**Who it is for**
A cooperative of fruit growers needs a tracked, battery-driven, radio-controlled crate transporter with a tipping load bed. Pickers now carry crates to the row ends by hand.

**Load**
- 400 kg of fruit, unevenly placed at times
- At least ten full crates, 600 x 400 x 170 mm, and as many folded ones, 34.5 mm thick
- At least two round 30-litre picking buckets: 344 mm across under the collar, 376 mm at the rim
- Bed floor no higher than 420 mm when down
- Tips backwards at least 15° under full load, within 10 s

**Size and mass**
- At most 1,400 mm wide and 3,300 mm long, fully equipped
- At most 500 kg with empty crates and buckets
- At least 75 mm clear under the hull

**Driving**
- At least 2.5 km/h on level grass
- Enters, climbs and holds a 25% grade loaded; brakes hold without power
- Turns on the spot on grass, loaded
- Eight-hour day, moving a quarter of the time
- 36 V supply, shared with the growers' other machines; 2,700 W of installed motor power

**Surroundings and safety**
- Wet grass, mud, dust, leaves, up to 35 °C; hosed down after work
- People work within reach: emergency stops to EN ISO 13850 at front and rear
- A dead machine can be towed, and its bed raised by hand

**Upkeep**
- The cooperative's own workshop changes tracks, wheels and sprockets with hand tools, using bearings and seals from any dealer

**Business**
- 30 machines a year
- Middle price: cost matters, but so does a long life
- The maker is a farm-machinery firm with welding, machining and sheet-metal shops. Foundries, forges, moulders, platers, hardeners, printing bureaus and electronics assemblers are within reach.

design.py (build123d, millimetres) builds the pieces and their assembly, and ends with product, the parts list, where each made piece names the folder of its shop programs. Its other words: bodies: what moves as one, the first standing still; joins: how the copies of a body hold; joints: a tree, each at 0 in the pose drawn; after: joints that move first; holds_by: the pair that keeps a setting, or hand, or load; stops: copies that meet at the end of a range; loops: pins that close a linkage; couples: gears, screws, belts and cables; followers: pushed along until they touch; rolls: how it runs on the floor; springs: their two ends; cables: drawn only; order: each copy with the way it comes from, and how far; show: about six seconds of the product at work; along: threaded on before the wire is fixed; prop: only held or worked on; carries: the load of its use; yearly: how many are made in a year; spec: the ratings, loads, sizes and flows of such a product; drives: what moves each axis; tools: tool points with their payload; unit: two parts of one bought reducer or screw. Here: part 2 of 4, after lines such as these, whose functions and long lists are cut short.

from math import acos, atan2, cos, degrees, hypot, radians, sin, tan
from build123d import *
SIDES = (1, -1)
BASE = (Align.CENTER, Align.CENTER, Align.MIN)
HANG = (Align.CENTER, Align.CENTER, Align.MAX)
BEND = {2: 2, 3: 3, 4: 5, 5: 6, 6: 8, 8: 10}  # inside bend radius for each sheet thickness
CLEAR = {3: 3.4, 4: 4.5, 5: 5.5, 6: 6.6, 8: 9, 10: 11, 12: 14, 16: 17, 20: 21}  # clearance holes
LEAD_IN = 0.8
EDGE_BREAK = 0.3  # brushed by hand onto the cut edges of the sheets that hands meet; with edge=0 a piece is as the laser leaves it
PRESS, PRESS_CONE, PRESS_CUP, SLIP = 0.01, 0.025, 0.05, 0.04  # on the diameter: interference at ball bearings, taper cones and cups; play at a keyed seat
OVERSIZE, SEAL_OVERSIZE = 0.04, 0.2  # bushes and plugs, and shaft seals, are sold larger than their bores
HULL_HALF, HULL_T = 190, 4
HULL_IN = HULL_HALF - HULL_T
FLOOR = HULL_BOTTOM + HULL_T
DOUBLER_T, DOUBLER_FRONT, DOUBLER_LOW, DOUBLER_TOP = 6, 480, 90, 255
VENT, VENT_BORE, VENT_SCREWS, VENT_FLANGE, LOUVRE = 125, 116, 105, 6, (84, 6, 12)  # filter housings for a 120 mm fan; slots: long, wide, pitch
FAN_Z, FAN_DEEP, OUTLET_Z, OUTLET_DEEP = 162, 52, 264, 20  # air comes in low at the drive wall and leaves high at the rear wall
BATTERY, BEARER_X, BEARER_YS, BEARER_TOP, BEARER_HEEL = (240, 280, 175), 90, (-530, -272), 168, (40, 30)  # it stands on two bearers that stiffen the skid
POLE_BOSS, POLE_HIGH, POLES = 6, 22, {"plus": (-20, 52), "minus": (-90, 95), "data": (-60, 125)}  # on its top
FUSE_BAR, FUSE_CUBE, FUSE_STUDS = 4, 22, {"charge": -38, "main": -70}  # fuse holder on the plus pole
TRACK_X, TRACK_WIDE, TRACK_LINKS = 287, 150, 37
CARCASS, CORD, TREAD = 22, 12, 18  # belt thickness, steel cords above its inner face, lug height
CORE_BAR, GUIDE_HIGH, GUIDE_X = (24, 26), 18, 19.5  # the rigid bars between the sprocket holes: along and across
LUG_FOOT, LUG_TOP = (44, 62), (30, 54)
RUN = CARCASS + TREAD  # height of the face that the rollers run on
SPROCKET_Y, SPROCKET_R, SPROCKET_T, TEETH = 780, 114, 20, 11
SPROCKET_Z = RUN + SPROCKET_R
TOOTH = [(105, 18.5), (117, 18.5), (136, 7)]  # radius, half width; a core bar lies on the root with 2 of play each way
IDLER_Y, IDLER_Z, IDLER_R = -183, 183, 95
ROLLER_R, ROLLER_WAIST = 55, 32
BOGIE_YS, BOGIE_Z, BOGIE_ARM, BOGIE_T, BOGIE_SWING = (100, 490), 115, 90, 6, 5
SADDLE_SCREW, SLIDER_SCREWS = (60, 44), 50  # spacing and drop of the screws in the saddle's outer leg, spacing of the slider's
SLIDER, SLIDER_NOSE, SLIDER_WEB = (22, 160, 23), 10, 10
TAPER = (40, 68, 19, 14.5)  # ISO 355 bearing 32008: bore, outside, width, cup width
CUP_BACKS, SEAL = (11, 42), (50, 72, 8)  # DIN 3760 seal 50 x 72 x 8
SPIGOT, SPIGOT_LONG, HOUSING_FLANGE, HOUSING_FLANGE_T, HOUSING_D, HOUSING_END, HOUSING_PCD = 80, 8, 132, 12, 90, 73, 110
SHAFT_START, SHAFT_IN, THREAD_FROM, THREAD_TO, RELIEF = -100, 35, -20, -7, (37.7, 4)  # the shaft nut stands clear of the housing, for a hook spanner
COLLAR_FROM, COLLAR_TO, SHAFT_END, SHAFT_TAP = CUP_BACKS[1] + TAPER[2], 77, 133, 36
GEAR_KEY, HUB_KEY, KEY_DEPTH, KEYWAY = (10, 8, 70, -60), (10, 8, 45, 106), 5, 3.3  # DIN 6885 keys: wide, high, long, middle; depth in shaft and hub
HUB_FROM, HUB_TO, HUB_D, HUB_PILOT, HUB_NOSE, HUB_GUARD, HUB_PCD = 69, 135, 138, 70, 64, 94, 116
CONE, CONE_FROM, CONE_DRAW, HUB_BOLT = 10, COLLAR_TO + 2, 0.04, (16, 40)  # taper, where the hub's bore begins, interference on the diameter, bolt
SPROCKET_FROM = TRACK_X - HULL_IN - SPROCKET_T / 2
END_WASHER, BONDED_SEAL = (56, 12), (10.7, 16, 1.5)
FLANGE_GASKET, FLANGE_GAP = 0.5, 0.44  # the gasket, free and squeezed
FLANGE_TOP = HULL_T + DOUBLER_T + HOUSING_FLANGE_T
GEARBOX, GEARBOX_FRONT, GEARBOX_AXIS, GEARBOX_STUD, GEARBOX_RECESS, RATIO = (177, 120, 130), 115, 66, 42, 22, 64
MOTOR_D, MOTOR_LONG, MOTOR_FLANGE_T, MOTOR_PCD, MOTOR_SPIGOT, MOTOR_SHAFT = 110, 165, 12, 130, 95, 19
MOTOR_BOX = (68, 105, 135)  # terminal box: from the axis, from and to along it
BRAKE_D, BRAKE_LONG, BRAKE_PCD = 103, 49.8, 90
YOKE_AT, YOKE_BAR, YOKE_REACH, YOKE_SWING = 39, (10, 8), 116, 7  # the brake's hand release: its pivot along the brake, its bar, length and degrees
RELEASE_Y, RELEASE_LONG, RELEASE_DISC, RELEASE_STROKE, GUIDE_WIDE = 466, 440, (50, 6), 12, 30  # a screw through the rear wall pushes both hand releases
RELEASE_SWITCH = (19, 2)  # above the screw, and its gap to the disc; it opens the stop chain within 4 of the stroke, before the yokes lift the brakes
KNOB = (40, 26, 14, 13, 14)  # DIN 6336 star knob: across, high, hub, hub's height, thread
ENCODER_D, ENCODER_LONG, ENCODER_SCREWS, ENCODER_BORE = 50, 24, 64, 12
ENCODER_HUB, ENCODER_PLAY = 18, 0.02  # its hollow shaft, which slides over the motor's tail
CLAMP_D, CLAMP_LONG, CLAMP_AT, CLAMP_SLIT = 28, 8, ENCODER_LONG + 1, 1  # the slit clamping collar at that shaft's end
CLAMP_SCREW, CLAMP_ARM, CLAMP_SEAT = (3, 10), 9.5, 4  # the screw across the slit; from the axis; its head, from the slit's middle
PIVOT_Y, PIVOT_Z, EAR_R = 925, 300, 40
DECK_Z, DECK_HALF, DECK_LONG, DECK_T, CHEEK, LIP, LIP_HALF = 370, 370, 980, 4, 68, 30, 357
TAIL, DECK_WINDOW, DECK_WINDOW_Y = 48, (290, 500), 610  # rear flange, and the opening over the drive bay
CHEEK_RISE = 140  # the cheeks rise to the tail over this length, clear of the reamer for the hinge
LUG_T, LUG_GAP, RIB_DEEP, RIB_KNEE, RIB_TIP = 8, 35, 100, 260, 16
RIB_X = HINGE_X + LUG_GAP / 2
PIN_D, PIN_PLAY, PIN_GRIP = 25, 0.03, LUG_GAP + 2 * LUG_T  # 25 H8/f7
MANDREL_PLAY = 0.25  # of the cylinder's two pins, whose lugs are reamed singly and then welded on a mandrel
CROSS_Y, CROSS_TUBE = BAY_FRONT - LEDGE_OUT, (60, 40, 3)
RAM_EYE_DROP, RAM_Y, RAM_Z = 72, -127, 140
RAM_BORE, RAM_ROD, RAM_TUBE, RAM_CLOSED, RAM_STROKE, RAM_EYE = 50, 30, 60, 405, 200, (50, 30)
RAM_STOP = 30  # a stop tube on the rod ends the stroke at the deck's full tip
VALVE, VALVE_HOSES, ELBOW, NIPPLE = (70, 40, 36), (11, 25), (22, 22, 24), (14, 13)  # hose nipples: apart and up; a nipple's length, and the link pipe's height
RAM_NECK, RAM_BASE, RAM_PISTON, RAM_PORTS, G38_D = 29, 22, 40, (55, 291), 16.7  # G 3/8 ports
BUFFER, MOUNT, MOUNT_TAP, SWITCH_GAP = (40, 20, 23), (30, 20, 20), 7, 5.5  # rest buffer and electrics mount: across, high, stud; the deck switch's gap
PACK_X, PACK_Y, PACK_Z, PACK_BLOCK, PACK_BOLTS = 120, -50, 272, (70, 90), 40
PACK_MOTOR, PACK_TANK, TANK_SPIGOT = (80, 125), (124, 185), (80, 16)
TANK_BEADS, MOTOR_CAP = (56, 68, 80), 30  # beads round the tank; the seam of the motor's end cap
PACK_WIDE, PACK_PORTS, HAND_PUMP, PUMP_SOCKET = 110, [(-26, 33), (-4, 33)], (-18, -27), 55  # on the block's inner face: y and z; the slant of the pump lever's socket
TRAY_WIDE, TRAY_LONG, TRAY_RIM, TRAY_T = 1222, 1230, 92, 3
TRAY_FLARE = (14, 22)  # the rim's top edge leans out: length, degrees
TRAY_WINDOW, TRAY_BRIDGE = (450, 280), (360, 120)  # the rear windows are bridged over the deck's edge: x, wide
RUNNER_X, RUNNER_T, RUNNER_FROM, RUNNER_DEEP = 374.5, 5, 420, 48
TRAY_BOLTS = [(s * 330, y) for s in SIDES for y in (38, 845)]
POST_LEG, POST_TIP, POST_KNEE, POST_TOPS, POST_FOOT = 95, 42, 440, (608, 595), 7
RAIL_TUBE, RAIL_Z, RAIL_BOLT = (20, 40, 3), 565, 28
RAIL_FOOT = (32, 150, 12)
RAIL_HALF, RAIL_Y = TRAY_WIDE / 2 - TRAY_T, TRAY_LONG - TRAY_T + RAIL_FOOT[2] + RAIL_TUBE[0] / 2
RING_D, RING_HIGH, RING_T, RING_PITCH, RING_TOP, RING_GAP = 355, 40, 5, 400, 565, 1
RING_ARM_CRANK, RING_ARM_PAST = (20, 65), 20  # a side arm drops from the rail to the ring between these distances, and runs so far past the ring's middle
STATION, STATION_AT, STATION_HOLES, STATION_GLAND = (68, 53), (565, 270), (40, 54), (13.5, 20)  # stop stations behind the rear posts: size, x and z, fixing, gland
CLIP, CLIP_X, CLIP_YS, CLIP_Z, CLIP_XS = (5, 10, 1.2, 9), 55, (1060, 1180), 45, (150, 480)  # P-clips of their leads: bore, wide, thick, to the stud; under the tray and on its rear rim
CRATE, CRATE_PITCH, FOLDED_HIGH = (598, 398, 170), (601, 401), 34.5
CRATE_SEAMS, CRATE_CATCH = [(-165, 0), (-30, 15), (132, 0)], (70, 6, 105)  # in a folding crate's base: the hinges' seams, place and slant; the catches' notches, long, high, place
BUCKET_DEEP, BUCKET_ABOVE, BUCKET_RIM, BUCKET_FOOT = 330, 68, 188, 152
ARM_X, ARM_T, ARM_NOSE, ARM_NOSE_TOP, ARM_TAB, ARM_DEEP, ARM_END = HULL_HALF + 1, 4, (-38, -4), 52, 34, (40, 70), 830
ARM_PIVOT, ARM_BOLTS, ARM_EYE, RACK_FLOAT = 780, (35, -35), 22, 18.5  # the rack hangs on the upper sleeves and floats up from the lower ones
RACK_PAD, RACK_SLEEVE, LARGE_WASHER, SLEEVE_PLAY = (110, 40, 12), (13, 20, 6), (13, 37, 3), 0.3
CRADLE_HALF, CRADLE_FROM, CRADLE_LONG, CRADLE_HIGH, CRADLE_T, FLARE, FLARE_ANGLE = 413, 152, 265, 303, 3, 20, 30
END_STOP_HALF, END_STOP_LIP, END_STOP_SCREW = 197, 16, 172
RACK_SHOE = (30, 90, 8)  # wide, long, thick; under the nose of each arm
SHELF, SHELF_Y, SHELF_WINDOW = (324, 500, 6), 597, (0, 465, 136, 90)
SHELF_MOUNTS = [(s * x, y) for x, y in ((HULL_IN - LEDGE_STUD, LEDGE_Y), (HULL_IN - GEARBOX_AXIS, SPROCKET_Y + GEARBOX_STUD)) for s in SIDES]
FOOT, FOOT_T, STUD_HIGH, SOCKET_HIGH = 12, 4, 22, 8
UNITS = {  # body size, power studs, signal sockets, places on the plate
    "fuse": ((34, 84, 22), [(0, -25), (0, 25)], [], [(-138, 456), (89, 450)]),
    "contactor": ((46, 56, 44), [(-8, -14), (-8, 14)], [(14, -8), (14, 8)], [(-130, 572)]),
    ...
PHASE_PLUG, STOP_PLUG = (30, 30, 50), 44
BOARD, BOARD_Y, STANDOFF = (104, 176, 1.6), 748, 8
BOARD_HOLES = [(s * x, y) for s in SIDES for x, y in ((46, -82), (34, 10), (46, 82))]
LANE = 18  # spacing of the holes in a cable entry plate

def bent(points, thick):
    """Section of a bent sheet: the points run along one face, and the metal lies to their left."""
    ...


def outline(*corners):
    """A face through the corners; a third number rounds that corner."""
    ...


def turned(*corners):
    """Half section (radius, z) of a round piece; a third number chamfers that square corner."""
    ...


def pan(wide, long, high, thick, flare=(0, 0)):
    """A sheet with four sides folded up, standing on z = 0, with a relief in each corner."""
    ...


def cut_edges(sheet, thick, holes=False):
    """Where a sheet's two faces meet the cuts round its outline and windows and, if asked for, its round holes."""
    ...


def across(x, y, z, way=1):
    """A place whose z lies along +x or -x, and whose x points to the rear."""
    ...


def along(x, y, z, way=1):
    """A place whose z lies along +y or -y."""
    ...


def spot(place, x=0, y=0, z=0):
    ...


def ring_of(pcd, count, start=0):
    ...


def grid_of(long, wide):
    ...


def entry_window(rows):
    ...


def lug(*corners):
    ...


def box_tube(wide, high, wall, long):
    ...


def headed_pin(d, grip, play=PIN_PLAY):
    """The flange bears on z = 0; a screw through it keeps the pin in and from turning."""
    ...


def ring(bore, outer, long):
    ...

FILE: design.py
def make_slider():
    wide, long, high = SLIDER
    with BuildPart() as slider:
        Box(wide, long, high, align=BASE)
        fillet(slider.edges().filter_by(Axis.X).group_by(Axis.Z)[-1], SLIDER_NOSE)
        with Locations(*[(0, s * SLIDER_SCREWS / 2, high) for s in SIDES]):
            CounterBoreHole(CLEAR[5] / 2, 5, high - SLIDER_WEB)
    return slider.part


def track_loop(out):
    """The track's line round sprocket, idler and first roller, so far outside its inner face; it starts behind the sprocket."""
    wheels = [(Vector(SPROCKET_Y, SPROCKET_Z), SPROCKET_R), (Vector(IDLER_Y, IDLER_Z), IDLER_R), (Vector(BOGIE_YS[0] - BOGIE_ARM, RUN + ROLLER_R), ROLLER_R)]
    wheels += wheels[:1]
    leaves = [degrees(atan2((b - a).Y, (b - a).X) - acos((r - q) / (b - a).length)) % 360 for (a, r), (b, q) in zip(wheels, wheels[1:])]
    arcs = [CenterArc(c, r + out, a, b - a, mode=Mode.PRIVATE) for (c, r), a, b in zip(wheels, [0, *leaves], [*leaves, 360])]
    runs = [Line(arc @ 1, following @ 0, mode=Mode.PRIVATE) for arc, following in zip(arcs, arcs[1:])]
    return [curve.edge() for pair in zip(arcs, runs) for curve in pair] + [arcs[-1].edge()]


def track_places(phase):
    """A place on the inner face at each link: x along the track, y across, z outward."""
    cords, places = track_loop(CORD), []
    pitch = sum(e.length for e in cords) / TRACK_LINKS
    for k in range(TRACK_LINKS):
        run = (k + phase) * pitch
        for edge in cords:
            if run <= edge.length:
                break
            run -= edge.length
        way = edge.tangent_at(run / edge.length)
        out = Vector(way.Y, -way.X)
        places.append(Location(Plane(edge.position_at(run / edge.length) - out * CORD, x_dir=way, z_dir=out)))
    return places


def frustum(foot, top, start, end, corner):
    with BuildPart() as block:
        for size, z in ((foot, start), (top, end)):
            with BuildSketch(Plane.XY.offset(z)):
                add(outline(*[(a * (size[0] / 2 - u), b * (size[1] / 2 - v)) for a, b in ((1, 1), (-1, 1), (-1, -1), (1, -1)) for u, v in ([(0, corner), (corner, 0)][:: a * b] if corner else [(0, 0)])]))
        loft(ruled=True)
    return block.part


def make_track():
    inside, outside, tips = (Face(Wire(track_loop(out))) for out in (0, CARCASS, RUN))
    block, guide = frustum(LUG_FOOT, LUG_TOP, CARCASS - 4, RUN, 7), frustum((22, 12), (12, 8), 2, -GUIDE_HIGH, 0)
    bars = track_places(0.5)
    guides = [p * Pos(0, s * GUIDE_X) for p in bars for s in SIDES]
    blocks = [p * Pos(0, s * ((TRACK_WIDE - LUG_FOOT[1]) / 2 + 0.5)) for s in SIDES for p in track_places(0.5 + s / 4)]
    with BuildPart() as track:
        extrude(outside - inside, TRACK_WIDE / 2, both=True)
        with Locations(*blocks):
            add(block)
        with Locations(*guides):
            add(guide)
        with BuildSketch():  # the sprocket holes close up on the wheels, and the bars between them keep their width
            add(outside - inside)
            with Locations(*[Pos(spot(p, z=CARCASS / 2)) * Rot(0, 0, Vector(1, 0).get_signed_angle(spot(p, 1) - p.position, Vector(0, 0, 1))) for p in bars]):
                Rectangle(CORE_BAR[0], CARCASS + 8, mode=Mode.SUBTRACT)
        extrude(amount=CORE_BAR[1] / 2, both=True, mode=Mode.SUBTRACT)
        split(bisect_by=Plane.XZ, keep=Keep.BOTTOM)
    return track.part


# ---------------------------------------------------------------- drive axle


def make_axle_housing():
    cup, flange = (TAPER[1] - PRESS_CUP) / 2, HULL_T + DOUBLER_T + FLANGE_GAP
    with BuildPart() as housing:
        revolve(turned((cup, -SPIGOT_LONG, LEAD_IN), (SPIGOT / 2, -SPIGOT_LONG, 1), (SPIGOT / 2, flange), (HOUSING_FLANGE / 2, flange, LEAD_IN), (HOUSING_FLANGE / 2, FLANGE_TOP, LEAD_IN),
                       (HOUSING_D / 2, FLANGE_TOP), (HOUSING_D / 2, HOUSING_END, 1), (SEAL[1] / 2, HOUSING_END, LEAD_IN), (SEAL[1] / 2, HOUSING_END - SEAL[2] - 1), (cup, HOUSING_END - SEAL[2] - 1, LEAD_IN),
                       (cup, CUP_BACKS[1]), (cup - 4, CUP_BACKS[1]), (cup - 4, CUP_BACKS[0]), (cup, CUP_BACKS[0])), Axis.Z)
        with Locations(*[(x, y, FLANGE_TOP) for x, y in ring_of(HOUSING_PCD, 4, 45)]):
            Hole(CLEAR[10] / 2)
    return housing.part


def make_flange_gasket():
    with BuildPart() as gasket:
        add(ring(SPIGOT + 1, HOUSING_FLANGE - 2, FLANGE_GASKET))
        with Locations(*ring_of(HOUSING_PCD, 4, 45)):
            Hole(CLEAR[10] / 2)
    return gasket.part


def key_place(key, d):
    return Location(Plane((d / 2 - KEY_DEPTH, 0, key[3]), x_dir=(0, 0, 1), z_dir=(1, 0, 0)))


def parallel_key(key):
    with BuildPart() as bar:
        with BuildSketch():
            SlotOverall(key[2], key[0])
        extrude(amount=key[1])
    return bar.part


def cone(z, over=0):
    """Radius of the hub's bore there, or of a cone whose diameter is so much larger."""
    return (TAPER[0] + over - (z - CONE_FROM) / CONE) / 2


KEY_SEATS = [(GEAR_KEY, SHAFT_IN), (HUB_KEY, 2 * cone(HUB_KEY[3]))]  # each key lies parallel to the axis; the diameter at its middle


def make_drive_shaft():
    gear, screw, seat, tap = (SHAFT_IN - SLIP) / 2, TAPER[0] / 2, (TAPER[0] + PRESS_CONE) / 2, HUB_BOLT[0] / 2
    with BuildPart() as shaft:
        revolve(turned((0, SHAFT_START), (gear, SHAFT_START, 1), (gear, THREAD_FROM), (screw, THREAD_FROM, 1.2), (screw, THREAD_TO), (RELIEF[0] / 2, THREAD_TO), (RELIEF[0] / 2, THREAD_TO + RELIEF[1]),
                       (seat, THREAD_TO + RELIEF[1]), (seat, COLLAR_FROM), (SEAL[0] / 2, COLLAR_FROM), (SEAL[0] / 2, COLLAR_TO - 3), (SEAL[0] / 2 - 1, COLLAR_TO), (cone(COLLAR_TO, CONE_DRAW), COLLAR_TO),
                       (cone(SHAFT_END, CONE_DRAW), SHAFT_END, 1), (tap, SHAFT_END), (tap, SHAFT_END - SHAFT_TAP), (0, SHAFT_END - SHAFT_TAP)), Axis.Z)
        for key, d in KEY_SEATS:
            with Locations(key_place(key, d)):
                add(parallel_key(key), mode=Mode.SUBTRACT)
    return shaft.part


def keyway(wide, reach, start, end):
    with BuildPart() as slot:
        with Locations((reach / 2, 0, start)):
            Box(reach, wide, end - start, align=BASE)
    return slot.part


def make_hub():
    pilot = HUB_PILOT / 2 - 0.05
    with BuildPart() as hub:  # the recess reaches over the housing's nose and keeps grass from the seal
        revolve(turned((HUB_GUARD / 2, HUB_FROM, LEAD_IN), (HUB_D / 2, HUB_FROM, 1), (HUB_D / 2, SPROCKET_FROM, 1), (pilot, SPROCKET_FROM), (pilot, SPROCKET_FROM + SPROCKET_T + 1, 1),
                       (HUB_NOSE / 2, SPROCKET_FROM + SPROCKET_T + 1), (HUB_NOSE / 2, HUB_TO, 1), (cone(HUB_TO), HUB_TO, LEAD_IN), (cone(CONE_FROM), CONE_FROM, LEAD_IN), (HUB_GUARD / 2, CONE_FROM)), Axis.Z)
        with Locations(*[(x, y, SPROCKET_FROM) for x, y in ring_of(HUB_PCD, 6)]):
            Hole(10 / 2)
        add(keyway(HUB_KEY[0], cone(HUB_KEY[3]) + KEYWAY, HUB_FROM, HUB_TO), mode=Mode.SUBTRACT)
    return hub.part


def make_sprocket():
    with BuildPart() as sprocket:
        with BuildSketch() as face:
            Circle(SPROCKET_R)
            with PolarLocations(0, TEETH):
                add(outline(*[(r, -w) for r, w in TOOTH[:-1]], (TOOTH[-1][0], -TOOTH[-1][1], 4), (*TOOTH[-1], 4), *TOOTH[-2::-1]))
            fillet([v for v in face.vertices() if abs(hypot(v.X, v.Y) - SPROCKET_R) < 0.01], 2)
            Circle(HUB_PILOT / 2, mode=Mode.SUBTRACT)
            with Locations(*ring_of(HUB_PCD, 6)):
                Circle(CLEAR[10] / 2, mode=Mode.SUBTRACT)
        extrude(amount=SPROCKET_T)
    return sprocket.part


def make_end_washer():
    return ring(CLEAR[HUB_BOLT[0]], *END_WASHER)


def make_gearbox_case():
    long, high, wide = GEARBOX
    with BuildPart() as case:
        with Locations((long / 2 - GEARBOX_FRONT, 0, 0)):
            Box(long, high, wide, align=HANG)
        chamfer(case.edges().filter_by(Axis.X), 4)
        fillet(case.edges().filter_by(Axis.Z).group_by(Axis.X)[-1], 8)
        revolve(turned((0, 0), (SPIGOT / 2 + 0.02, 0), (SPIGOT / 2 + 0.02, -GEARBOX_RECESS), (25.05, -GEARBOX_RECESS), (25.05, -45), (53, -45), (53, -87), (25.05, -87), (25.05, -wide), (0, -wide)), Axis.Z, mode=Mode.SUBTRACT)
        with Locations(*ring_of(HOUSING_PCD, 4, 45)):
            Cylinder(10 / 2, 20, align=HANG, mode=Mode.SUBTRACT)
        with Locations(*[along(GEARBOX_STUD, s * high / 2, -GEARBOX_AXIS, s) for s in SIDES]):
            Cylinder(8 / 2, MOUNT[2] + 2, align=HANG, mode=Mode.SUBTRACT)
        with Locations(MOTOR_FACE):
            Cylinder(MOTOR_SPIGOT / 2 + 0.02, 4, align=HANG, mode=Mode.SUBTRACT)
            Cylinder(18.05, 45.2, align=HANG, mode=Mode.SUBTRACT)
            Cylinder(14.05, 70, align=HANG, mode=Mode.SUBTRACT)
            with Locations(*ring_of(MOTOR_PCD, 4, 45)):
                Cylinder(8 / 2, 18, align=HANG, mode=Mode.SUBTRACT)
    return case.part


MOTOR_FACE = Location(Plane((-GEARBOX_FRONT, 0, -GEARBOX_AXIS), x_dir=(0, 0, -1), z_dir=(-1, 0, 0)))


def make_gearbox_output():
    with BuildPart() as output:
        revolve(turned((SHAFT_IN / 2, -GEARBOX_RECESS, 1), (25, -GEARBOX_RECESS), (25, -45.2), (50, -45.2), (50, -86.8), (25, -86.8), (25, -GEARBOX[2]), (SHAFT_IN / 2, -GEARBOX[2])), Axis.Z)
        add(keyway(GEAR_KEY[0], SHAFT_IN / 2 + KEYWAY, -GEARBOX[2], 0), mode=Mode.SUBTRACT)
    return output.part


def make_gearbox_input():
    with BuildPart() as pinion:
        revolve(turned((MOTOR_SHAFT / 2, -5.2, LEAD_IN), (18, -5.2), (18, -45), (14, -45), (14, -56), (10, -64.7), (0, -64.7), (0, -42), (MOTOR_SHAFT / 2, -42)), Axis.Z)
        add(keyway(6, MOTOR_SHAFT / 2 + 2.8, -42, 0), mode=Mode.SUBTRACT)
    return pinion.part


def make_motor_case():
    r = MOTOR_D / 2
    with BuildPart() as case:
        with BuildSketch():
            RectangleRounded(MOTOR_D, MOTOR_D, 8)
            with Locations(*ring_of(MOTOR_PCD, 4, 45)):
                Circle(CLEAR[8] / 2, mode=Mode.SUBTRACT)
        extrude(amount=MOTOR_FLANGE_T)
        revolve(turned((0, -3), (MOTOR_SPIGOT / 2, -3, LEAD_IN), (MOTOR_SPIGOT / 2, 1), (r - 1, 1), (r - 1, MOTOR_LONG, 2), (0, MOTOR_LONG)), Axis.Z)
        with Locations((MOTOR_BOX[0] - 4, 0, MOTOR_BOX[1] - 20)):
            Box(32, 56, MOTOR_BOX[2] - MOTOR_BOX[1] + 20, align=BASE)
        revolve(turned((0, -3), (10.05, -3), (10.05, 25), (30.6, 25), (30.6, 140), (10.05, 140), (10.05, MOTOR_LONG), (0, MOTOR_LONG)), Axis.Z, mode=Mode.SUBTRACT)
        with Locations(*[(x, y, MOTOR_LONG) for x, y in ring_of(BRAKE_PCD, 3, 60)]):
            Cylinder(5 / 2, 14, align=HANG, mode=Mode.SUBTRACT)
    return case.part


def make_motor_rotor():
    r, stub, tail = MOTOR_SHAFT / 2, (ENCODER_BORE - ENCODER_PLAY) / 2, MOTOR_LONG + BRAKE_LONG + CLAMP_AT + CLAMP_LONG
    with BuildPart() as rotor:
        revolve(turned((0, -40), (r, -40, LEAD_IN), (r, -5), (10, -5), (10, 25.2), (30, 25.2), (30, 139.8), (10, 139.8), (10, MOTOR_LONG + 7), (r, MOTOR_LONG + 7), (r, MOTOR_LONG + 30, LEAD_IN),
                       (stub, MOTOR_LONG + 30), (stub, tail, 0.5), (0, tail)), Axis.Z)
        add(keyway(6, r + 2.5, -36, -8))
        add(keyway(6, r + 2.5, MOTOR_LONG + 9, MOTOR_LONG + 27))
    return rotor.part


def make_brake_body():
    r = BRAKE_D / 2
    with BuildPart() as brake:  # flange, armature and coil; the disc lies between the first two
        revolve(turned((18, 0), (r, 0), (r, 14), (r - 1, 14), (r - 1, 20), (r, 20), (r, BRAKE_LONG, 1), (16, BRAKE_LONG), (16, 14.1), (39, 14.1), (39, 6.9), (18, 6.9)), Axis.Z)
        with Locations(*[(x, y, BRAKE_LONG) for x, y in ring_of(BRAKE_PCD, 3, 60)]):
            Hole(5.3 / 2)
        with Locations(*[(x, y, BRAKE_LONG) for x, y in ring_of(ENCODER_SCREWS, 2, 90)]):
            Cylinder(4 / 2, 10, align=HANG, mode=Mode.SUBTRACT)
        with Locations(*[along(0, s * r, YOKE_AT, s) for s in SIDES]):
            Cylinder(3.05, 8, align=HANG, mode=Mode.SUBTRACT)
    return brake.part


def make_brake_lever():
    """The hand release: a yoke on two pins in the coil's body, and its handle; the pins lie on z = 0."""
    (high, wide), r = YOKE_BAR, BRAKE_D / 2 + 2
    with BuildPart() as lever:
        with BuildSketch():
            Circle(r + 4)
            with Locations((YOKE_REACH / 2, 0)):
                Rectangle(YOKE_REACH, high)
            Circle(r, mode=Mode.SUBTRACT)
            with Locations((-wide, 0)):
                Rectangle(r, 3 * r, align=(Align.MAX, Align.CENTER), mode=Mode.SUBTRACT)
        extrude(amount=wide / 2, both=True)
        with Locations(*[along(0, s * (r + 2), 0, s) for s in SIDES]):
            Cylinder(3, 11.9, align=HANG)
    return lever.part


def make_release_disc():
    return ring(8, *RELEASE_DISC)


def make_release_guide():
    half, top = GUIDE_WIDE / 2, RELEASE_SWITCH[0] + GUIDE_WIDE / 2
    with BuildPart() as guide:
        with BuildSketch():
            add(outline((-half, FLOOR - SPROCKET_Z), (half, FLOOR - SPROCKET_Z), (half, top, 10), (-half, top, 10)))
            Circle(CLEAR[8] / 2, mode=Mode.SUBTRACT)
            with Locations((0, RELEASE_SWITCH[0])):
                Circle(12.5 / 2, mode=Mode.SUBTRACT)
        extrude(amount=HULL_T)
    return guide.part


def make_release_knob():
    d, high, hub, neck, deep = KNOB
    with BuildPart() as knob:
        with BuildSketch(Plane.XY.offset(neck)):
            Circle(d / 2)
            with PolarLocations(d / 2 + 2, 7):
                Circle(6, mode=Mode.SUBTRACT)
        extrude(amount=high - neck)
        Cylinder(hub / 2, neck, align=BASE)
        Cylinder(8 / 2, deep, align=BASE, mode=Mode.SUBTRACT)
    return knob.part


def make_brake_disc():
    with BuildPart() as disc:
        revolve(turned((MOTOR_SHAFT / 2, 7), (38, 7), (38, 14), (15, 14), (15, 27), (MOTOR_SHAFT / 2, 27)), Axis.Z)
        add(keyway(6, MOTOR_SHAFT / 2 + 2.8, 0, 30), mode=Mode.SUBTRACT)
    return disc.part


def make_encoder_body():
    bore = ENCODER_HUB / 2 + 0.05
    with BuildPart() as body:
        with BuildSketch():
            SlotOverall(ENCODER_SCREWS + 12, 14, rotation=90)
            with Locations(*ring_of(ENCODER_SCREWS, 2, 90)):
                Circle(CLEAR[4] / 2, mode=Mode.SUBTRACT)
        extrude(amount=3)
        Cylinder(ENCODER_D / 2, ENCODER_LONG, align=BASE)
        revolve(turned((0, 0), (bore, 0), (bore, 6), (18, 6), (18, 10), (bore, 10), (bore, ENCODER_LONG), (0, ENCODER_LONG)), Axis.Z, mode=Mode.SUBTRACT)
    return body.part


CLAMP_HEAD = across(CLAMP_SEAT, CLAMP_ARM, CLAMP_AT + CLAMP_LONG / 2)


def make_encoder_disc():  # with its hollow shaft and clamping collar
    bore, hub, end, d = ENCODER_BORE / 2, ENCODER_HUB / 2, CLAMP_AT + CLAMP_LONG, CLAMP_SCREW[0]
    with BuildPart() as disc:
        revolve(turned((bore, 1, 0.5), (hub, 1), (hub, 6.2), (17, 6.2), (17, 9.8), (hub, 9.8), (hub, CLAMP_AT), (CLAMP_D / 2, CLAMP_AT), (CLAMP_D / 2, end, 0.5), (bore, end)), Axis.Z)
        with Locations((0, 0, end)):  # the slit runs on into the shaft, so that the collar can close
            Box(CLAMP_SLIT, CLAMP_D, 2 * CLAMP_LONG, align=(Align.CENTER, Align.MIN, Align.MAX), mode=Mode.SUBTRACT)
        with Locations(CLAMP_HEAD):
            Cylinder(d, CLAMP_D / 2, align=BASE, mode=Mode.SUBTRACT)
            Cylinder(CLEAR[d] / 2, CLAMP_SEAT, align=HANG, mode=Mode.SUBTRACT)
            Cylinder(d / 2, CLAMP_D, align=HANG, mode=Mode.SUBTRACT)
    return disc.part


def make_taper_cup():
    with BuildPart() as cup:
        revolve(turned((28.5, 0), (TAPER[1] / 2, 0, 1), (TAPER[1] / 2, TAPER[3]), (32, TAPER[3])), Axis.Z)
    return cup.part


def make_taper_cone():
    with BuildPart() as cone:
        revolve(turned((TAPER[0] / 2, 0), (24, 0), (24, 1.5), (28.8, 1.5), (31.95, TAPER[3]), (27, 16), (27, TAPER[2]), (TAPER[0] / 2, TAPER[2], 1)), Axis.Z)
    return cone.part


def lip_seal(d, seat, wide):
    """Its back lies on z = 0, toward the dirt."""
    r, wall = (seat + SEAL_OVERSIZE) / 2, min(2.5, (seat - d) / 6)
    with BuildPart() as seal:
        revolve(turned((d / 2, 0), (r, 0), (r, wide, 0.6), (r - wall, wide), (r - wall, wall), (d / 2 + wall, wall), (d / 2 + wall, wide - 1), (d / 2, wide - 1)), Axis.Z)
    return seal.part


def make_shaft_nut():
    with BuildPart() as nut:
        revolve(turned((TAPER[0] / 2, 0), (25, 0), (29, 2.5), (29, 9), (TAPER[0] / 2, 9)), Axis.Z)
        with PolarLocations(29, 4):
            Box(5, 6, 9, align=BASE, mode=Mode.SUBTRACT)
    return nut.part

# ---------------------------------------------------------------- deck, tray and rack


def make_deck_sheet(edge=EDGE_BREAK):
    start, end = BEND[DECK_T] + 2, DECK_LONG - DECK_T - BEND[DECK_T] - 2
    with BuildPart() as deck:
        extrude(Plane.XZ * bent([(DECK_HALF, -CHEEK), (DECK_HALF, 0), (-DECK_HALF, 0), (-DECK_HALF, -CHEEK)], DECK_T), DECK_LONG, both=True)
        side = outline((start, 0), (start, 20 - CHEEK, 6), (start + 14, -CHEEK, 6), (end - CHEEK_RISE, -CHEEK, 20), (end, -TAIL, 8), (end, 0))
        extrude(Plane.YZ * side, DECK_HALF, both=True, mode=Mode.INTERSECT)
        extrude(Plane.YZ * bent([(-DECK_T - 0.5, LIP), (-DECK_T - 0.5, -DECK_T), (start + 5, -DECK_T)], DECK_T), LIP_HALF, both=True)
        fillet(deck.edges().filter_by(Axis.Y).group_by(Axis.Z)[-1], 16)
        extrude(Plane.YZ * bent([(DECK_LONG, -TAIL), (DECK_LONG, 0), (end - 5, 0)], DECK_T), LIP_HALF, both=True)
        fillet(deck.edges().filter_by(Axis.Y).group_by(Axis.Y)[-1].group_by(Axis.Z)[0], 10)
        with BuildSketch():
            with Locations((0, DECK_WINDOW_Y)):
                RectangleRounded(*DECK_WINDOW, 30)
            with Locations(*TRAY_BOLTS):
                Circle(CLEAR[10] / 2)
        extrude(amount=-DECK_T, mode=Mode.SUBTRACT)
        if edge:
            chamfer(cut_edges(deck.part, DECK_T), edge)
    return deck.part


def make_deck_rib():
    end, corner = DECK_LONG - DECK_T, BEND[DECK_T] + 1
    with BuildPart() as rib:
        with BuildSketch():
            add(outline((10, -DECK_T), (10, -RIB_TIP), (RIB_KNEE, -RIB_DEEP, 40), (PIVOT_Y + 22, -RIB_DEEP, 30), (end, -TAIL), (end, -DECK_T - corner), (end - corner, -DECK_T)))
            with Locations((PIVOT_Y, PIVOT_Z - DECK_Z)):
                Circle(PIN_D / 2, mode=Mode.SUBTRACT)
            with Locations((CROSS_Y, -DECK_T - CROSS_TUBE[1] / 2)):  # drains the beam in the zinc bath
                Circle(10, mode=Mode.SUBTRACT)
        extrude(amount=LUG_T / 2, both=True)
    return rib.part


def make_deck_beam():
    return box_tube(*CROSS_TUBE, 2 * RIB_X)


def make_hinge_lug():
    top = DECK_Z - DECK_T - PIVOT_Z
    return lug((-34, top), (-28, -28, 24), (28, -28, 24), (34, top))


def make_ram_lug():
    top = RAM_EYE_DROP - DECK_T - CROSS_TUBE[1]
    return lug((-27, top), (-27, -27, 25), (27, -27, 25), (27, top))


def make_pivot_pin():
    return headed_pin(PIN_D, PIN_GRIP)


def make_cylinder_pin():
    return headed_pin(PIN_D, PIN_GRIP, MANDREL_PLAY)


def make_tray(edge=EDGE_BREAK):
    edges = [(CRATE_PITCH[0] + s * TRAY_WINDOW[0]) / 2 for s in SIDES]
    bridge = [TRAY_BRIDGE[0] + s * TRAY_BRIDGE[1] / 2 for s in SIDES]
    with BuildPart() as tray:
        add(pan(TRAY_WIDE, TRAY_LONG, TRAY_RIM, TRAY_T, TRAY_FLARE))
        with BuildSketch():  # leaves and rain fall through under each crate
            for row, ends in ((-1, edges), (0, edges), *[(1, pair) for pair in zip(edges, bridge)]):
                with Locations(*[(s * sum(ends) / 2, row * CRATE_PITCH[1]) for s in SIDES]):
                    RectangleRounded(abs(ends[0] - ends[1]), TRAY_WINDOW[1], 30)
        extrude(amount=TRAY_T, mode=Mode.SUBTRACT)
        if edge:
            chamfer(cut_edges(tray.part, TRAY_T), edge)
    return tray.part


def make_tray_runner(edge=EDGE_BREAK):  # carries the tray's rear overhang, and guides it over the deck's cheek
    end = TRAY_LONG - TRAY_T - BEND[TRAY_T]
    with BuildPart() as runner:
        extrude(outline((RUNNER_FROM, 0), (RUNNER_FROM, -15, 8), (RUNNER_FROM + 250, -RUNNER_DEEP, 40), (DECK_LONG + 60, -RUNNER_DEEP, 40), (end, -20, 8), (end, 0)), RUNNER_T / 2, both=True)
        if edge:
            chamfer(cut_edges(runner.part, RUNNER_T), edge)
    return runner.part


def post(top, bolted, edge):
    with BuildPart() as angle:
        extrude(Plane.XY.offset(POST_FOOT) * bent([(0, POST_LEG), (0, 0), (POST_LEG, 0)], TRAY_T), top - POST_FOOT, dir=(0, 0, 1))
        for plane in (Plane.XZ, Plane.YZ):
            extrude(plane * outline((0, 0), (POST_LEG, 0), (POST_LEG, POST_KNEE, 40), (POST_TIP, top, 10), (0, top)), POST_LEG, both=True, mode=Mode.INTERSECT)
        if bolted:
            with Locations(across(0, RAIL_BOLT, RAIL_Z), along(RAIL_BOLT, 0, RAIL_Z)):
                Hole(CLEAR[8] / 2)
        if edge:
            chamfer(cut_edges(angle.part, TRAY_T), edge)
    return angle.part


def make_front_post(edge=EDGE_BREAK):
    return post(POST_TOPS[0], False, edge)


def make_rear_post(edge=EDGE_BREAK):
    return post(POST_TOPS[1], True, edge)


def make_bucket_rail():
    with BuildPart() as rail:
        add(box_tube(*RAIL_TUBE, 2 * RAIL_HALF))
        with Locations(*[along(s * (RAIL_HALF - RAIL_BOLT), -RAIL_TUBE[0] / 2, 0, -1) for s in SIDES]):  # room for the bolts' tips
            Hole(CLEAR[8] / 2, RAIL_TUBE[2])
    return rail.part


def make_rail_foot():  # leans on the back of a post against the buckets' weight
    wide, long, thick = RAIL_FOOT
    with BuildPart() as foot:
        with BuildSketch():
            with Locations((0, (RAIL_TUBE[1] - long) / 2)):
                RectangleRounded(wide, long, 5)
            Circle(8 / 2, mode=Mode.SUBTRACT)
        extrude(amount=thick)
    return foot.part


def make_bucket_ring(edge=EDGE_BREAK):
    with BuildPart() as hoop:  # rolled from strip, and welded at the gap
        with BuildSketch(Plane.XZ.rotated((0, 0, RING_GAP / 4))):
            with Locations(((RING_D - RING_T) / 2, -RING_HIGH / 2)):
                Rectangle(RING_T, RING_HIGH)
        revolve(axis=Axis.Z, revolution_arc=360 - RING_GAP / 2)
        if edge:
            chamfer(cut_edges(hoop.part, RING_T), edge)
    return hoop.part


def make_ring_arm(edge=EDGE_BREAK):  # carries the side of a ring from the rail's full height
    half, reach, (start, end) = RAIL_TUBE[1] / 2, RING_D / 2 + RING_ARM_PAST, RING_ARM_CRANK
    top = RING_TOP - RAIL_Z
    with BuildPart() as arm:
        extrude(outline((0, half), (start, half, 10), (end, top, 10), (reach, top, 5), (reach, top - RING_HIGH, 5), (start, top - RING_HIGH, 10), (0, -half)), RING_T / 2, both=True)
        if edge:
            chamfer(cut_edges(arm.part, RING_T), edge)
    return arm.part


def float_slot():
    """The slot in which an arm rides on its lower sleeve; the front end carries the rack."""
    radius = ARM_BOLTS[0] - ARM_BOLTS[1]
    short = degrees(SLEEVE_PLAY / 2 / radius)
    arc = CenterArc((ARM_PIVOT, ARM_BOLTS[0]), radius, short - 90, RACK_FLOAT - 2 * short, mode=Mode.PRIVATE)
    with BuildSketch() as slot:
        SlotArc(arc.edge(), RACK_SLEEVE[1] + SLEEVE_PLAY)
    return slot.sketch


def rack_arm(way, edge):
    nose, notch, slot = ARM_NOSE, (CRADLE_FROM - 0.5, CRADLE_FROM + CRADLE_LONG + 0.5), float_slot()
    top = ARM_BOLTS[0] + ARM_EYE
    tail = [(ARM_END, -ARM_DEEP[1], 12), (ARM_END, -20, 20), (ARM_PIVOT + ARM_EYE, top, 20), (ARM_PIVOT - ARM_EYE, top, 20), (ARM_PIVOT - 3 * ARM_EYE, 0, 20)]
    with BuildPart() as arm:
        with BuildSketch(Plane.YZ):
            add(outline((nose[0], ARM_NOSE_TOP / 2), (nose[0], -ARM_DEEP[0], 4), (CRATE[0], -ARM_DEEP[1]), *tail,
                        (notch[1], 0), (notch[1], -CRADLE_T), (notch[0], -CRADLE_T), (notch[0], 0), (nose[1], 0, 2), (nose[1], ARM_NOSE_TOP / 2)))
            with Locations((ARM_PIVOT, ARM_BOLTS[0])):
                Circle((RACK_SLEEVE[1] + SLEEVE_PLAY) / 2, mode=Mode.SUBTRACT)
            add(slot, mode=Mode.SUBTRACT)
        extrude(amount=ARM_T)
        tab = bent([(ARM_T, ARM_NOSE_TOP / 2), (ARM_T, ARM_NOSE_TOP), (ARM_T - ARM_TAB, ARM_NOSE_TOP)], ARM_T)
        extrude(Plane.XZ.offset(-sum(nose) / 2) * tab, (nose[1] - nose[0]) / 2, both=True)
        with Locations((END_STOP_SCREW - ARM_X, sum(nose) / 2, ARM_NOSE_TOP)):
            Hole(CLEAR[6] / 2, ARM_T)
        if way < 0:
            mirror(about=Plane.YZ, mode=Mode.REPLACE)
        if edge:
            chamfer(cut_edges(arm.part, ARM_T), edge)
    return arm.part


def make_left_rack_arm(edge=EDGE_BREAK):
    return rack_arm(1, edge)


def make_right_rack_arm(edge=EDGE_BREAK):
    return rack_arm(-1, edge)


def make_rack_cradle(edge=EDGE_BREAK):
    tip = (CRADLE_HALF + FLARE * sin(radians(FLARE_ANGLE)), CRADLE_HIGH + FLARE * cos(radians(FLARE_ANGLE)))
    half = [(CRADLE_HALF, -CRADLE_T), (CRADLE_HALF, CRADLE_HIGH), tip]
    with BuildPart() as cradle:
        extrude(Plane.XZ * bent([(-x, z) for x, z in half[::-1]] + half, CRADLE_T), CRADLE_LONG / 2, both=True)
        fillet([e for e in cradle.edges() if abs(e.length - CRADLE_T) < 0.01 and e.center().Z > tip[1]], 8)
        if edge:
            chamfer(cut_edges(cradle.part, CRADLE_T), edge)
    return cradle.part


def make_rack_stop(edge=EDGE_BREAK):
    front = ARM_NOSE[0] - BEND[CRADLE_T] - CRADLE_T
    with BuildPart() as stop:
        extrude(Plane.YZ * bent([(ARM_NOSE[1], CRADLE_T), (front, CRADLE_T), (front, CRADLE_T - END_STOP_LIP)], CRADLE_T), END_STOP_HALF, both=True)
        fillet(stop.edges().filter_by(Axis.Y).group_by(Axis.Z)[0], 4)
        with Locations(*[(s * END_STOP_SCREW, sum(ARM_NOSE) / 2) for s in SIDES]):
            Hole(CLEAR[6] / 2)
        if edge:
            chamfer(cut_edges(stop.part, CRADLE_T), edge)
    return stop.part


def make_rack_shoe():  # slides on the ground and takes the wear from the arm's edge
    wide, long, thick = RACK_SHOE
    with BuildPart() as shoe:
        extrude(Plane.YZ * outline((0, 0), (0, -thick, 6), (long, -thick, 6), (long, 0)), wide / 2, both=True)
    return shoe.part


# ---------------------------------------------------------------- crates and buckets


def crate_walls(base):
    """An open crate with a plain band of that height, a rim and corner ribs; the walls lie back between them."""
    long, wide, high = CRATE
    with BuildPart() as crate:
        with BuildSketch():
            RectangleRounded(long, wide, 8)
        extrude(amount=high)
        with Locations((0, 0, 11)):
            Box(long - 22, wide - 22, high, align=BASE, mode=Mode.SUBTRACT)
        Box(long - 24, wide - 24, 8, align=BASE, mode=Mode.SUBTRACT)
        for plane, span, depth in ((Plane.XZ, long, wide), (Plane.YZ, wide, long)):
            with BuildSketch(*[plane.offset(s * depth / 2) for s in SIDES]):
                with Locations((0, high - 5), (0, high - 13)):
                    with GridLocations((span - 60) / 6, 0, 6, 1):
                        Rectangle((span - 60) / 6 - 3, 5)
                with Locations(*[(s * (span / 2 - 17), (base + high) / 2) for s in SIDES]):
                    with GridLocations(0, (high - base) / 7, 1, 7):
                        Rectangle(14, (high - base) / 7 - 3)
            extrude(amount=6, both=True, mode=Mode.SUBTRACT)
    return crate.part


def base_seams(high):
    """Seams of the walls' hinges and notches of their catches, on the long side of a base of that height."""
    long, deep, place = CRATE_CATCH
    with BuildSketch() as seams:
        with Locations(*[Pos(x, high / 2) * Rot(0, 0, slant) for x, slant in CRATE_SEAMS]):
            Rectangle(2, high - 4)
        with Locations(*[(s * place, high - deep / 2) for s in SIDES]):
            Rectangle(long, deep)
    return seams.sketch


def make_folding_crate():
    long, wide, high = CRATE
    base, grip, narrow = 44, high - 37, 259
    middle, tall = (base + high - 19) / 2, high - 19 - base
    with BuildPart() as crate:
        add(crate_walls(base))
        for plane, depth, panels, panel in ((Plane.XZ, wide, (-165, 0, 165), 140), (Plane.YZ, long, (-116, 0, 116), 104)):
            with BuildSketch(*[plane.offset(s * depth / 2) for s in SIDES]):
                with Locations(*[(x, middle) for x in panels]):
                    Rectangle(panel, tall)
                with Locations((0, high - 56)):
                    Rectangle(panel, 4, mode=Mode.SUBTRACT)
                if depth == wide:
                    with Locations(*[(s * narrow, middle) for s in SIDES]):  # a narrow panel at each corner
                        Rectangle(22, tall)
                    with Locations(*[(s * panels[2] / 2, middle) for s in SIDES]):  # the groove of each double rib
                        Rectangle(7, tall)
                    with Locations(*[(s * depth / 2, 0) for s in SIDES]):  # finger notches
                        Ellipse(17, 9)
            extrude(amount=8, both=True, mode=Mode.SUBTRACT)
            with BuildSketch(plane):
                for x in panels:
                    with Locations((x, middle if x else base + 33)):
                        with GridLocations(panel / 9, 25 if x else 30, 8, 4 if x else 2):
                            Rectangle(5.5, 19)
                if depth == wide:
                    with Locations(*[(s * narrow, middle) for s in SIDES]):
                        with GridLocations(0, 25, 1, 4):
                            Rectangle(5.5, 19)
                    with Locations((0, grip)):
                        with GridLocations(12, 0, 8, 1):
                            Rectangle(6, 18)
                else:
                    with Locations((0, grip)):  # hand holes
                        RectangleRounded(panel - 8, 28, 8)
            extrude(amount=depth / 2, both=True, mode=Mode.SUBTRACT)
        with BuildSketch(*[Plane.XZ.offset(s * wide / 2) for s in SIDES]):
            add(base_seams(base))
        extrude(amount=1.5, both=True, mode=Mode.SUBTRACT)
    return crate.part


def make_stacking_crate():
    long, wide, high = CRATE
    base = 20
    with BuildPart() as crate:
        add(crate_walls(base))
        for plane, span, depth in ((Plane.XZ, long, wide), (Plane.YZ, wide, long)):
            braces = [s * (span / 2 - (135 if span == long else 70)) for s in SIDES]
            with BuildSketch(*[plane.offset(s * depth / 2) for s in SIDES]):
                with Locations((0, (base + high - 19) / 2)):
                    Rectangle(span - 90, high - 19 - base)
                with Locations((0, high - 58), (0, high - 105)):
                    Rectangle(span, 4, mode=Mode.SUBTRACT)
                with Locations(*[(s * x, high / 2) for x in (70, 96) for s in SIDES]):
                    Rectangle(4, high, mode=Mode.SUBTRACT)
                with Locations(*[(s * 30, (high - 58) / 2) for s in SIDES]):
                    Rectangle(4, high - 58, mode=Mode.SUBTRACT)
                if span == long:  # two pairs of crossed braces on each side of the hand hole
                    with Locations(*[Pos(x + s * out, high - 50) * Rot(0, 0, s * 42) for x in braces for out in (22, 42) for s in SIDES]):
                        Rectangle(4, 90, mode=Mode.SUBTRACT)
            extrude(amount=8, both=True, mode=Mode.SUBTRACT)
            with BuildSketch(plane):
                with Locations((0, high - 38)):
                    RectangleRounded(120, 28, 8)
                with Locations(*[(x, z) for x in braces for z in (high - 82, high - 128)]):
                    with GridLocations(11, 0, 3, 1):
                        Rectangle(5, 30)
            extrude(amount=depth / 2, both=True, mode=Mode.SUBTRACT)
        with Locations(*[(x, y, base) for x, y in grid_of(long - 124, wide - 37)]):  # round columns that carry the stack
            Cone(18, 15, high - base - 24, align=BASE)
    return crate.part


def make_folded_crate():
    long, wide, _ = CRATE
    leaf = 150
    leaves = [s * (wide - leaf) / 2 for s in SIDES]
    with BuildPart() as crate:
        with BuildSketch():
            RectangleRounded(wide, long, 8)
        extrude(amount=FOLDED_HIGH)
        chamfer(crate.edges().group_by(Axis.Z)[0], 1.5)
        with BuildSketch(Plane.XY.offset(FOLDED_HIGH)):
            Rectangle(wide - 2 * leaf, long)
            with Locations(*[(x, y) for x in leaves for y in (-178, 0, 178)]):
                Rectangle(leaf - 36, 166)
        extrude(amount=-13, mode=Mode.SUBTRACT)
        with BuildSketch(Plane.XY.offset(FOLDED_HIGH - 13)):  # slats of the folded walls
            with Locations(*[(x, y) for x in leaves for y in (-178, 0, 178)]):
                with GridLocations(0, 18, 1, 8):
                    Rectangle(leaf - 36, 8)
            with GridLocations(30, 0, 2, 1):
                Rectangle(4, long - 30)
        extrude(amount=6)
        with BuildSketch(Plane.XY.offset(FOLDED_HIGH)):  # pockets in the rims
            with Locations(*[(x, s * (long / 2 - 12)) for x in leaves for s in SIDES]):
                with GridLocations(18, 0, 8, 1):
                    Circle(7.5)
            with Locations(*[(x + s * (leaf / 2 - 9), 0) for x in leaves for s in SIDES]):
                with GridLocations(0, 88, 1, 6):
                    Rectangle(8, 82)
        extrude(amount=-8, mode=Mode.SUBTRACT)
        with BuildSketch(*[Plane.YZ.offset(s * wide / 2) for s in SIDES]):  # finger notches
            with GridLocations(340, 0, 2, 1):
                Ellipse(20, 9)
        extrude(amount=8, both=True, mode=Mode.SUBTRACT)
        with BuildSketch(*[Plane.YZ.offset(s * wide / 2) for s in SIDES]):
            add(base_seams(FOLDED_HIGH))
        extrude(amount=1.5, both=True, mode=Mode.SUBTRACT)
        with BuildSketch(*[Plane.XZ.offset(s * long / 2) for s in SIDES]):  # seams of the folded walls
            with Locations(*[(x, FOLDED_HIGH / 2) for x in leaves]):
                with GridLocations(38, 0, 4, 1):
                    Rectangle(2, FOLDED_HIGH)
        extrude(amount=1.5, both=True, mode=Mode.SUBTRACT)
        with BuildSketch(*[Plane.XZ.offset(s * long / 2) for s in SIDES]):  # the short walls lie back between the long ones, over a lip of the base
            with Locations((0, FOLDED_HIGH / 2 + 7)):
                Rectangle(wide - 2 * leaf, FOLDED_HIGH)
        extrude(amount=9, both=True, mode=Mode.SUBTRACT)
    return crate.part


def make_bucket():
    neck, collar = RING_D / 2 - RING_T - 0.5, RING_D / 2 - 0.3
    with BuildPart() as bucket:
        revolve(turned((0, -BUCKET_DEEP), (BUCKET_FOOT, -BUCKET_DEEP), (neck, 0), (collar, 0), (collar, 27), (BUCKET_RIM, 27), (BUCKET_RIM, 33), (BUCKET_RIM - 5, 35), (BUCKET_RIM - 5, BUCKET_ABOVE - 10),
                       (BUCKET_RIM - 2, BUCKET_ABOVE - 8), (BUCKET_RIM - 2, BUCKET_ABOVE), (neck + 1, BUCKET_ABOVE), (neck - 2.5, 0), (BUCKET_FOOT - 2.5, 3 - BUCKET_DEEP), (0, 3 - BUCKET_DEEP)), Axis.Z)
        with Locations((0, 0, 34)):  # ribs between the two rims
            with PolarLocations(BUCKET_RIM - 4.5, 12, 15):
                Box(4, 3, BUCKET_ABOVE - 41, align=BASE)
    return bucket.part


def make_bucket_handle():
    r = BUCKET_RIM + 17
    with BuildPart() as handle:
        with BuildSketch(Plane.XZ):
            with Locations((r, 0)):
                Rectangle(4, 10)
        revolve(axis=Axis.Z, revolution_arc=180)
        with Locations(*[across(s * (BUCKET_RIM - 5), 0, 0, s) for s in SIDES]):
            Cylinder(6, 25, align=BASE)
    return handle.part


# ---------------------------------------------------------------- hydraulics


def ram_eye(x, way):
    with BuildPart() as eye:
        with Locations(along(x, 0, 0)):
            Cylinder(RAM_EYE[0] / 2, RAM_EYE[1])
        with Locations((x + way * RAM_NECK / 2, 0, 0)):
            Box(RAM_NECK, RAM_EYE[1], RAM_EYE[0] * 0.8)
        with Locations(along(x, 0, 0)):
            Hole(PIN_D / 2)
    return eye.part


def make_ram_barrel():
    front, floor = RAM_CLOSED - RAM_NECK - 12, RAM_NECK + RAM_BASE
    with BuildPart() as barrel:
        with Locations(across(RAM_NECK, 0, 0)):
            Cylinder(RAM_TUBE / 2, front - RAM_NECK, align=BASE)
        chamfer(barrel.edges().filter_by(GeomType.CIRCLE), 2)
        with BuildSketch(Plane.YZ.offset(front - 10)):  # the joint of the screwed gland
            Circle(RAM_TUBE / 2)
            Circle(RAM_TUBE / 2 - 1, mode=Mode.SUBTRACT)
        extrude(amount=1.5, mode=Mode.SUBTRACT)
        with Locations(*[(x, 0, RAM_TUBE / 2 + 10) for x in RAM_PORTS]):
            Cylinder(G38_D / 2 + 4, RAM_TUBE / 2 + 10, align=HANG)
            Cylinder(G38_D / 2, 12, align=HANG, mode=Mode.SUBTRACT)
        with Locations(across(floor, 0, 0)):
            Cylinder(RAM_BORE / 2, RAM_PORTS[1] - floor, align=BASE, mode=Mode.SUBTRACT)
            Cylinder(RAM_ROD / 2 + 0.05, front, align=BASE, mode=Mode.SUBTRACT)
        add(ram_eye(0, 1))
    return barrel.part


def make_ram_rod():
    tail = RAM_NECK + RAM_BASE
    with BuildPart() as rod:
        with Locations(across(tail, 0, 0)):
            Cylinder(RAM_BORE / 2 - 0.05, RAM_PISTON, align=BASE)
            Cylinder(RAM_ROD / 2 + 5, RAM_PISTON + RAM_STOP, align=BASE)
            Cylinder(RAM_ROD / 2, RAM_CLOSED - RAM_NECK + 2 - tail, align=BASE)
        add(ram_eye(RAM_CLOSED, -1))
    return rod.part


def port_fitting(size, nipples):
    """A block on a G 3/8 stud; x lies along the cylinder."""
    with BuildPart() as fitting:
        Box(*size, align=BASE)
        chamfer(fitting.edges().filter_by(Axis.Z), 2)
        Cylinder(G38_D / 2, 10, align=HANG)
        with Locations(*nipples):
            Cylinder(8, NIPPLE[0], align=BASE)
    return fitting.part


VALVE_PORTS = [across(VALVE[0] / 2, 0, NIPPLE[1]), *[along(s * VALVE_HOSES[0], VALVE[1] / 2, VALVE_HOSES[1]) for s in (-1, 1)]]  # link pipe, raise, lower
ELBOW_PORT = across(-ELBOW[0] / 2, 0, NIPPLE[1], -1)


def make_holding_valve():
    return port_fitting(VALVE, VALVE_PORTS)


def make_port_elbow():
    return port_fitting(ELBOW, [ELBOW_PORT])


def make_pack_block():
    """Manifold and motor of the power pack; x = 0 is the axis of motor and tank."""
    wall, (long, high) = HULL_IN - PACK_X, PACK_BLOCK
    with BuildPart() as pack:
        with Locations((wall - PACK_WIDE / 2, 0, 0)):
            Box(PACK_WIDE, long, high)
        with Locations(along(0, -long / 2, 0, -1)):
            Cylinder(PACK_MOTOR[0] / 2, PACK_MOTOR[1], align=BASE)
        fillet(pack.edges().filter_by(GeomType.CIRCLE).sort_by(Axis.Y)[0], 8)
        with Locations(along(0, MOTOR_CAP - long / 2 - PACK_MOTOR[1], 0)):
            Cylinder(PACK_MOTOR[0] / 2 + 1.5, 8, align=BASE)
        with Locations(*[(s * 18, -long / 2 - PACK_MOTOR[1] + 25, 0) for s in SIDES]):  # motor studs
            Cylinder(5, PACK_MOTOR[0] / 2 + 18, align=HANG)
        with Locations(along(0, long / 2, 0)):
            Cylinder(TANK_SPIGOT[0] / 2, TANK_SPIGOT[1], align=BASE)
        with Locations((0, 0, -high / 2)):  # valve coils
            Box(60, 40, 34, align=HANG)
        with Locations(across(-30, 8, -high / 2 - 17, -1)):  # the valve's manual override
            Cylinder(7, 14, align=BASE)
        with Locations(*[across(wall - PACK_WIDE, y, z, -1) for y, z in PACK_PORTS]):  # G 1/4 hose nipples
            Cylinder(8, NIPPLE[0], align=BASE)
        with Locations(across(wall - PACK_WIDE, *HAND_PUMP, -1)):  # emergency hand pump
            Cylinder(15, 32, align=BASE)
        with Locations(Pos(wall - PACK_WIDE - 18, *HAND_PUMP) * Rot(90 - PUMP_SOCKET, 0, 0) * Pos(0, 0, 55)):  # its socket takes a 16 mm bar
            Cylinder(11, 55, align=HANG)
            Cylinder(8.25, 35, align=HANG, mode=Mode.SUBTRACT)
        with Locations(*[across(wall, s * PACK_BOLTS / 2, 0) for s in SIDES]):
            Cylinder(10 / 2, 20, align=HANG, mode=Mode.SUBTRACT)
    return pack.part


def make_pack_tank():
    r, long = PACK_TANK[0] / 2, PACK_TANK[1]
    with BuildPart() as tank:
        revolve(Plane.XZ * outline((0, 0), (44, 0), (44, 20), (r, 42, 14), (r, long, 18), (0, long)), Axis.Z)
        with Locations(*[(0, 0, z) for z in TANK_BEADS]):
            Torus(r - 0.5, 2)
        with Locations(along(-20, -r + 8, long - 45, -1)):  # filler cap with breather
            Cylinder(14, 14, align=BASE)
        revolve(Plane.XZ * outline((0, 0), (TANK_SPIGOT[0] / 2, 0), (TANK_SPIGOT[0] / 2, 22), (r - 3, 43, 11), (r - 3, long - 3, 15), (0, long - 3)), Axis.Z, mode=Mode.SUBTRACT)
    return tank.part


# ---------------------------------------------------------------- electrics


def unit_screws(kind):
    (_, long, _), _, _, places = UNITS[kind]
    return [(x, y + s * (long + FOOT) / 2) for x, y in places for s in SIDES]


BOARD_POSTS = [(x, BOARD_Y + y) for x, y in BOARD_HOLES]


def make_electrics_plate():
    with BuildPart() as plate:
        with BuildSketch():
            RectangleRounded(SHELF[0], SHELF[1], 10)
            with Locations((0, -SHELF_Y)):
                with Locations(SHELF_WINDOW[:2]):
                    RectangleRounded(*SHELF_WINDOW[2:], 12, mode=Mode.SUBTRACT)
                with Locations(*SHELF_MOUNTS):
                    Circle(CLEAR[8] / 2, mode=Mode.SUBTRACT)
                with Locations(*[p for kind in UNITS for p in unit_screws(kind)]):
                    Circle(4 / 2, mode=Mode.SUBTRACT)
                with Locations(*BOARD_POSTS):
                    Circle(3 / 2, mode=Mode.SUBTRACT)
        extrude(amount=SHELF[2])
    return plate.part


def make_vehicle_board():
    with BuildPart() as board:
        with BuildSketch():
            Rectangle(BOARD[0], BOARD[1])
            with Locations(*BOARD_HOLES):
                Circle(3.2 / 2, mode=Mode.SUBTRACT)
        extrude(amount=BOARD[2])
    return board.part


def unit(kind):
    """A cased unit on two screw feet, with its M8 power studs and keyed signal sockets on top."""
    (wide, long, high), studs, sockets, _ = UNITS[kind]
    with BuildPart() as case:
        with BuildSketch():
            RectangleRounded(min(wide, 30), long + 2 * FOOT, 4)
            with Locations(*[(0, s * (long + FOOT) / 2) for s in SIDES]):
                Circle(CLEAR[4] / 2, mode=Mode.SUBTRACT)
        extrude(amount=FOOT_T)
        with BuildSketch():
            RectangleRounded(wide, long, 3)
        extrude(amount=high)
        for x, y in studs:
            with Locations((x, y, high)):
                Cylinder(4, STUD_HIGH, align=BASE)
                Cylinder(8, 3, align=BASE)
        for x, y in sockets:
            with Locations((x, y, high)):
                Box(12, 10, SOCKET_HIGH, align=BASE)
        if kind == "controller":
            with Locations((0, 0, high)):
                Box(*PHASE_PLUG, align=BASE)
    return case.part


def make_battery():
    with BuildPart() as battery:
        with BuildSketch():
            RectangleRounded(BATTERY[0], BATTERY[1], 8)
        extrude(amount=BATTERY[2])
        with Locations(*[(x, y, BATTERY[2]) for x, y in POLES.values()]):
            Cylinder(11, POLE_BOSS, align=BASE)
            Cylinder(8 / 2, POLE_HIGH, align=BASE)
    return battery.part


def make_terminal_fuse():
    """A bar on the battery's plus pole, with a cube fuse and a stud for each lead."""
    with BuildPart() as fuse:
        with BuildSketch():
            with Locations((FUSE_STUDS["main"] / 2, 0)):
                RectangleRounded(FUSE_CUBE - FUSE_STUDS["main"], FUSE_CUBE, 2)
            Circle(CLEAR[8] / 2, mode=Mode.SUBTRACT)
        extrude(amount=FUSE_BAR)
        with Locations(*[(x, 0, FUSE_BAR) for x in FUSE_STUDS.values()]):
            Box(FUSE_CUBE - 2, FUSE_CUBE - 2, FUSE_CUBE - 2, align=BASE)
            Cylinder(8 / 2, FUSE_CUBE + 12, align=BASE)
    return fuse.part


def panel_part(thread, reach, *head):
    """What shows of a panel unit, from z = 0 out, with its threaded barrel behind."""
    with BuildPart() as front:
        revolve(turned((0, -reach), (thread / 2, -reach, 0.5), (thread / 2, 0), *head, (0, head[-1][1])), Axis.Z)
    return front.part


def make_stop_button():
    return panel_part(22, 14, (14.75, 0), (14.75, 7), (10, 7), (10, 15), (20, 15), (20, 26), (14, 32))


def make_key_switch():
    with BuildPart() as switch:
        add(panel_part(22, 14, (15, 0), (15, 9, 2)))
        with Locations((0, 0, 9)):
            Box(2.5, 22, 30, align=BASE)
    return switch.part


def make_isolator():
    with BuildPart() as switch:
        add(panel_part(22, 14, (22, 0), (22, 8, 2)))
        with Locations((0, 0, 8)):
            Box(12, 56, 14, align=BASE)
    return switch.part


def contact_block(wide, long, deep):
    with BuildPart() as block:
        Cylinder(14.5, 12, align=BASE)
        with Locations((0, 0, 12)):
            Box(wide, long, deep - 12, align=BASE)
        Cylinder(11, 13, align=BASE, mode=Mode.SUBTRACT)
    return block.part


def make_antenna():
    return panel_part(12, 16, (20, 0), (20, 8), (14, 15))


def make_stop_box():
    (wide, high), (up, out) = STATION, STATION_GLAND
    with BuildPart() as box:
        with BuildSketch():
            RectangleRounded(wide, wide, 4)
        extrude(amount=high)
        with Locations(along(0, -wide / 2, up, -1)):
            Cylinder(11, out, align=BASE)
        with Locations((0, 0, high)):
            Cylinder(22 / 2, 16, align=HANG, mode=Mode.SUBTRACT)
        with Locations(*[(s * STATION_HOLES[0] / 2, s * STATION_HOLES[1] / 2, high) for s in SIDES]):
            CounterBoreHole(CLEAR[4] / 2, 5.75, high - FOOT_T)
            with Locations(Pos(0, 0, -high)):
                Cylinder(3, 1.2, align=BASE, mode=Mode.SUBTRACT)
    return box.part


def make_cable_clip():
    bore, wide, thick, reach = CLIP
    with BuildPart() as clip:
        with BuildSketch(Plane.XZ):
            Rectangle(reach + wide / 2, 2 * thick, align=(Align.MIN, Align.MIN))
            with Locations((0, bore / 2 + thick)):
                Circle(bore / 2 + thick)
                Circle(bore / 2, mode=Mode.SUBTRACT)
        extrude(amount=wide / 2, both=True)
        with Locations((reach, 0, 2 * thick)):
            Hole(CLEAR[4] / 2)
    return clip.part


def filter_housing(deep):
    with BuildPart() as housing:
        with BuildSketch():
            RectangleRounded(VENT, VENT, 6)
        extrude(amount=deep)
        Cylinder(VENT_BORE / 2, deep - 3, align=BASE, mode=Mode.SUBTRACT)
        with BuildSketch(Plane.XY.offset(deep)):
            with GridLocations(0, LOUVRE[2], 1, 7):
                Rectangle(*LOUVRE[:2])
        extrude(amount=-3, mode=Mode.SUBTRACT)
        with Locations(*[(x, y, deep) for x, y in grid_of(VENT_SCREWS, VENT_SCREWS)]):
            CounterBoreHole(CLEAR[4] / 2, 4.5, deep - VENT_FLANGE)
    return housing.part


def make_fan_frame():
    with BuildPart() as frame:
        add(filter_housing(FAN_DEEP))
        Box(VENT_BORE + 2, 8, 4, align=BASE)
        Box(8, VENT_BORE + 2, 4, align=BASE)
        revolve(turned((0, 0), (22, 0), (22, 5), (4, 5), (4, 28), (0, 28)), Axis.Z)
    return frame.part


def make_fan_rotor():  # flat blades
    with BuildPart() as rotor:
        revolve(turned((4.05, 5.2), (22, 5.2), (22, 34, 2), (0, 34), (0, 28.1), (4.05, 28.1)), Axis.Z)
        with Locations(*[Rot(0, 0, 360 * k / 7) * Pos(36, 0, 20) * Rot(45, 0, 0) for k in range(7)]):
            Box(38, 26, 1.5)
    return rotor.part


def make_entry_plate(ways):
    wide, high = entry_window(len(ways))
    with BuildPart() as plate:
        for grow, z, thick in ((10, 0, 5), (0, -HULL_T, HULL_T), (1.6, -HULL_T - 2, 2)):
            with BuildSketch(Plane.XY.offset(z)):
                RectangleRounded(wide + grow, high + grow, 6 + grow / 2)
                for row, d in enumerate(ways):
                    with Locations(*[(s * LANE / 2, (row - (len(ways) - 1) / 2) * LANE) for s in SIDES]):
                        Circle(d / 2, mode=Mode.SUBTRACT)
            extrude(amount=thick)
    return plate.part


def proximity_switch():
    with BuildPart() as switch:
        Cylinder(6, 50, align=HANG)
    return switch.part
